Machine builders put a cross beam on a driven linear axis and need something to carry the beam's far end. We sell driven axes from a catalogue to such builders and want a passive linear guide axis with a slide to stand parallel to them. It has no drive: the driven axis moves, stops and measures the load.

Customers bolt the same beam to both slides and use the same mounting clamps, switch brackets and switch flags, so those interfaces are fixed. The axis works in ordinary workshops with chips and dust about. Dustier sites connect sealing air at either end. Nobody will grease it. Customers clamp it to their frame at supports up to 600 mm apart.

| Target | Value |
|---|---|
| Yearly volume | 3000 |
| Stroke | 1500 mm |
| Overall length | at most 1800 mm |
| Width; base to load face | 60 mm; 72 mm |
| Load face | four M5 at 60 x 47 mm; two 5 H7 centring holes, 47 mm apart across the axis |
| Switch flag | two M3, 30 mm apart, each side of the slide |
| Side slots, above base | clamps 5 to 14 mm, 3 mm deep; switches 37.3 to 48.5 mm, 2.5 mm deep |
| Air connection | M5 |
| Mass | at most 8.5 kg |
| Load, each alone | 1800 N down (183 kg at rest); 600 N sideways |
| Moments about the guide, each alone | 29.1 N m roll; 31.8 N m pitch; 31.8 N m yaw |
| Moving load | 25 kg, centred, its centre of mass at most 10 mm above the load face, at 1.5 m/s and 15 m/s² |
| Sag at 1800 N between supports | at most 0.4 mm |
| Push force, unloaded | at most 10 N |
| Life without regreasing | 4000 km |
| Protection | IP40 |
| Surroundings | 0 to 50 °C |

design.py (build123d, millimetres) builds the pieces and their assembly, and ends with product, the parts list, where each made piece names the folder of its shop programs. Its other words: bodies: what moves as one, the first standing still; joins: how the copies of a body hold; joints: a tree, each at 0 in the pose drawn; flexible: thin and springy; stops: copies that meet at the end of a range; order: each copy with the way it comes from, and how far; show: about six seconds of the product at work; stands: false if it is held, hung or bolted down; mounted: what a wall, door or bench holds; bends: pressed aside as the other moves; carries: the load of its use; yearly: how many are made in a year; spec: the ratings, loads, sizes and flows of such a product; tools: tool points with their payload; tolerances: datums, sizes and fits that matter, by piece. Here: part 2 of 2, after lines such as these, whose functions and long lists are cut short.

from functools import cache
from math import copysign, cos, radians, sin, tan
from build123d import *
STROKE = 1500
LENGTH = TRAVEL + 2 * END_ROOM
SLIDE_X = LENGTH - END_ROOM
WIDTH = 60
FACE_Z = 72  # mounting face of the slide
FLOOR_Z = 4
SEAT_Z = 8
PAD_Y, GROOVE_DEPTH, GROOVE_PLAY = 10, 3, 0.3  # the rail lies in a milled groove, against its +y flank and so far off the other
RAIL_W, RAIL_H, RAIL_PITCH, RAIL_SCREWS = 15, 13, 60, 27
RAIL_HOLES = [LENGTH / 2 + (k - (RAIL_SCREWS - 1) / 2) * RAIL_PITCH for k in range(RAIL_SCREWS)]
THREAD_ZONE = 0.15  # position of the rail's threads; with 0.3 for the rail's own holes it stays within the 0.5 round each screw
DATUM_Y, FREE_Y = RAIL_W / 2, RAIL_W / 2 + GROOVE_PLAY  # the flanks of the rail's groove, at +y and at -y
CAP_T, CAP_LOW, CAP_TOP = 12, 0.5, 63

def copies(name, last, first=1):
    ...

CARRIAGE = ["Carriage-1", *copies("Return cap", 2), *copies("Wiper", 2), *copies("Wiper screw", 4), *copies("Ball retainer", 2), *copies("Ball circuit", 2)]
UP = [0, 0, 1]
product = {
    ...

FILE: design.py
    # The payload is the rated 1800 N, centred and at rest. With moments about the balls, in N and N m:
    # Fy / 600 + Fz / 1800 + Mx / 29.1 + My / 31.8 + Mz / 31.8 <= 1. At the limits of 1.5 m/s and 15 m/s2 that leaves 32 kg on the slide's face.
    "tools": [{"on": "Slide-1", "at": [SLIDE_X, 0, FACE_Z], "payload_kg": 183}],
    "carries": [{"on": ["Slide-1"], "newtons": 1800}],
    # The rail's threads are placed from its seat, its datum flank and the profile's end
    "tolerances": {"Profile": {"general": "ISO 2768-mK", "datums": [[LENGTH / 2 + RAIL_PITCH / 2, 0, SEAT_Z], [LENGTH / 2, DATUM_Y, SEAT_Z + 1], [0, PAD_Y, FLOOR_Z / 2]],
                               "features": [{"at": [x, 0, SEAT_Z / 2], "d": 4, "position": THREAD_ZONE} for x in RAIL_HOLES]}},
    "stands": False,
    "mounted": ["Profile-1"],
    "order": [
        {"put": ["Profile-1"]},
        {"put": copies("Magnetic tape", 2), "from": UP, "travel": 10},
        {"put": ["Rail-1"], "from": UP, "travel": 60},
        {"put": copies("Rail screw", RAIL_SCREWS), "from": UP, "travel": 65},  # tightened from the middle outward, with the rail pushed against its datum flank
        {"group": "slide", "steps": [
            {"put": CARRIAGE},
            {"put": ["Slide-1"], "from": UP, "travel": 20},
            {"put": copies("Slide screw", 4), "from": UP, "travel": 50},
            *[{"put": [f"Sensor magnet-{k}"], "from": [0, way, 0], "travel": 20} for k, way in ((1, -1), (2, 1))],
            {"put": copies("Deflection magnet", 4), "from": UP, "travel": 25},
            {"put": copies("Ramp", 2), "from": UP, "travel": 25},
            {"put": copies("Ramp screw", 2), "from": UP, "travel": 25}]},
        {"put": ["@slide"], "from": [1, 0, 0], "travel": 100},
        *[step for k, way in ((1, -1), (2, 1)) for step in (
            {"group": f"cap {k}", "steps": [{"put": [f"End cap-{k}"]}, {"put": [f"Buffer-{k}"], "from": [-way, 0, 0], "travel": 15},
                                            {"put": [f"Port plug-{k}"], "from": [way, 0, 0], "travel": 10}]},
            {"put": [f"@cap {k}"], "from": [way, 0, 0], "travel": 20},
            {"put": copies("Cap screw", 4 * k, 4 * k - 3), "from": [way, 0, 0], "travel": 30})],
        {"put": ["Cover strip-1"], "from": UP, "travel": 20},
        {"put": ["Strip clamp-1"], "from": UP, "travel": 15},
        {"put": copies("Clamp screw", 2), "from": UP, "travel": 20},
        {"put": copies("Deflector", 2), "from": UP, "travel": 15},
        {"put": ["Slide cover-1"], "from": UP, "travel": 15},
        {"put": ["Strip clamp-2"], "from": UP, "travel": 15},
        {"put": copies("Clamp screw", 4, 3), "from": UP, "travel": 20},
    ],
    "show": [{"move": {"travel": -STROKE}, "seconds": 2.2}, {"move": {"travel": -STROKE / 3}, "seconds": 1.5},
             {"move": {"travel": -2 * STROKE / 3}, "seconds": 1}, {"move": {"travel": 0}, "seconds": 1.5}],
    "spec": {"size": [LENGTH + 2 * CAP_T, WIDTH, FACE_Z], "grams": 7480, "ip": 40, "mates": [["Slide-1", "M5"]],
             "loads": [{"on": "Slide-1", "newtons": 1800, "way": [0, 0, -1]}, {"on": "Slide-1", "newtons": 600, "way": [0, 1, 0]}]},
}
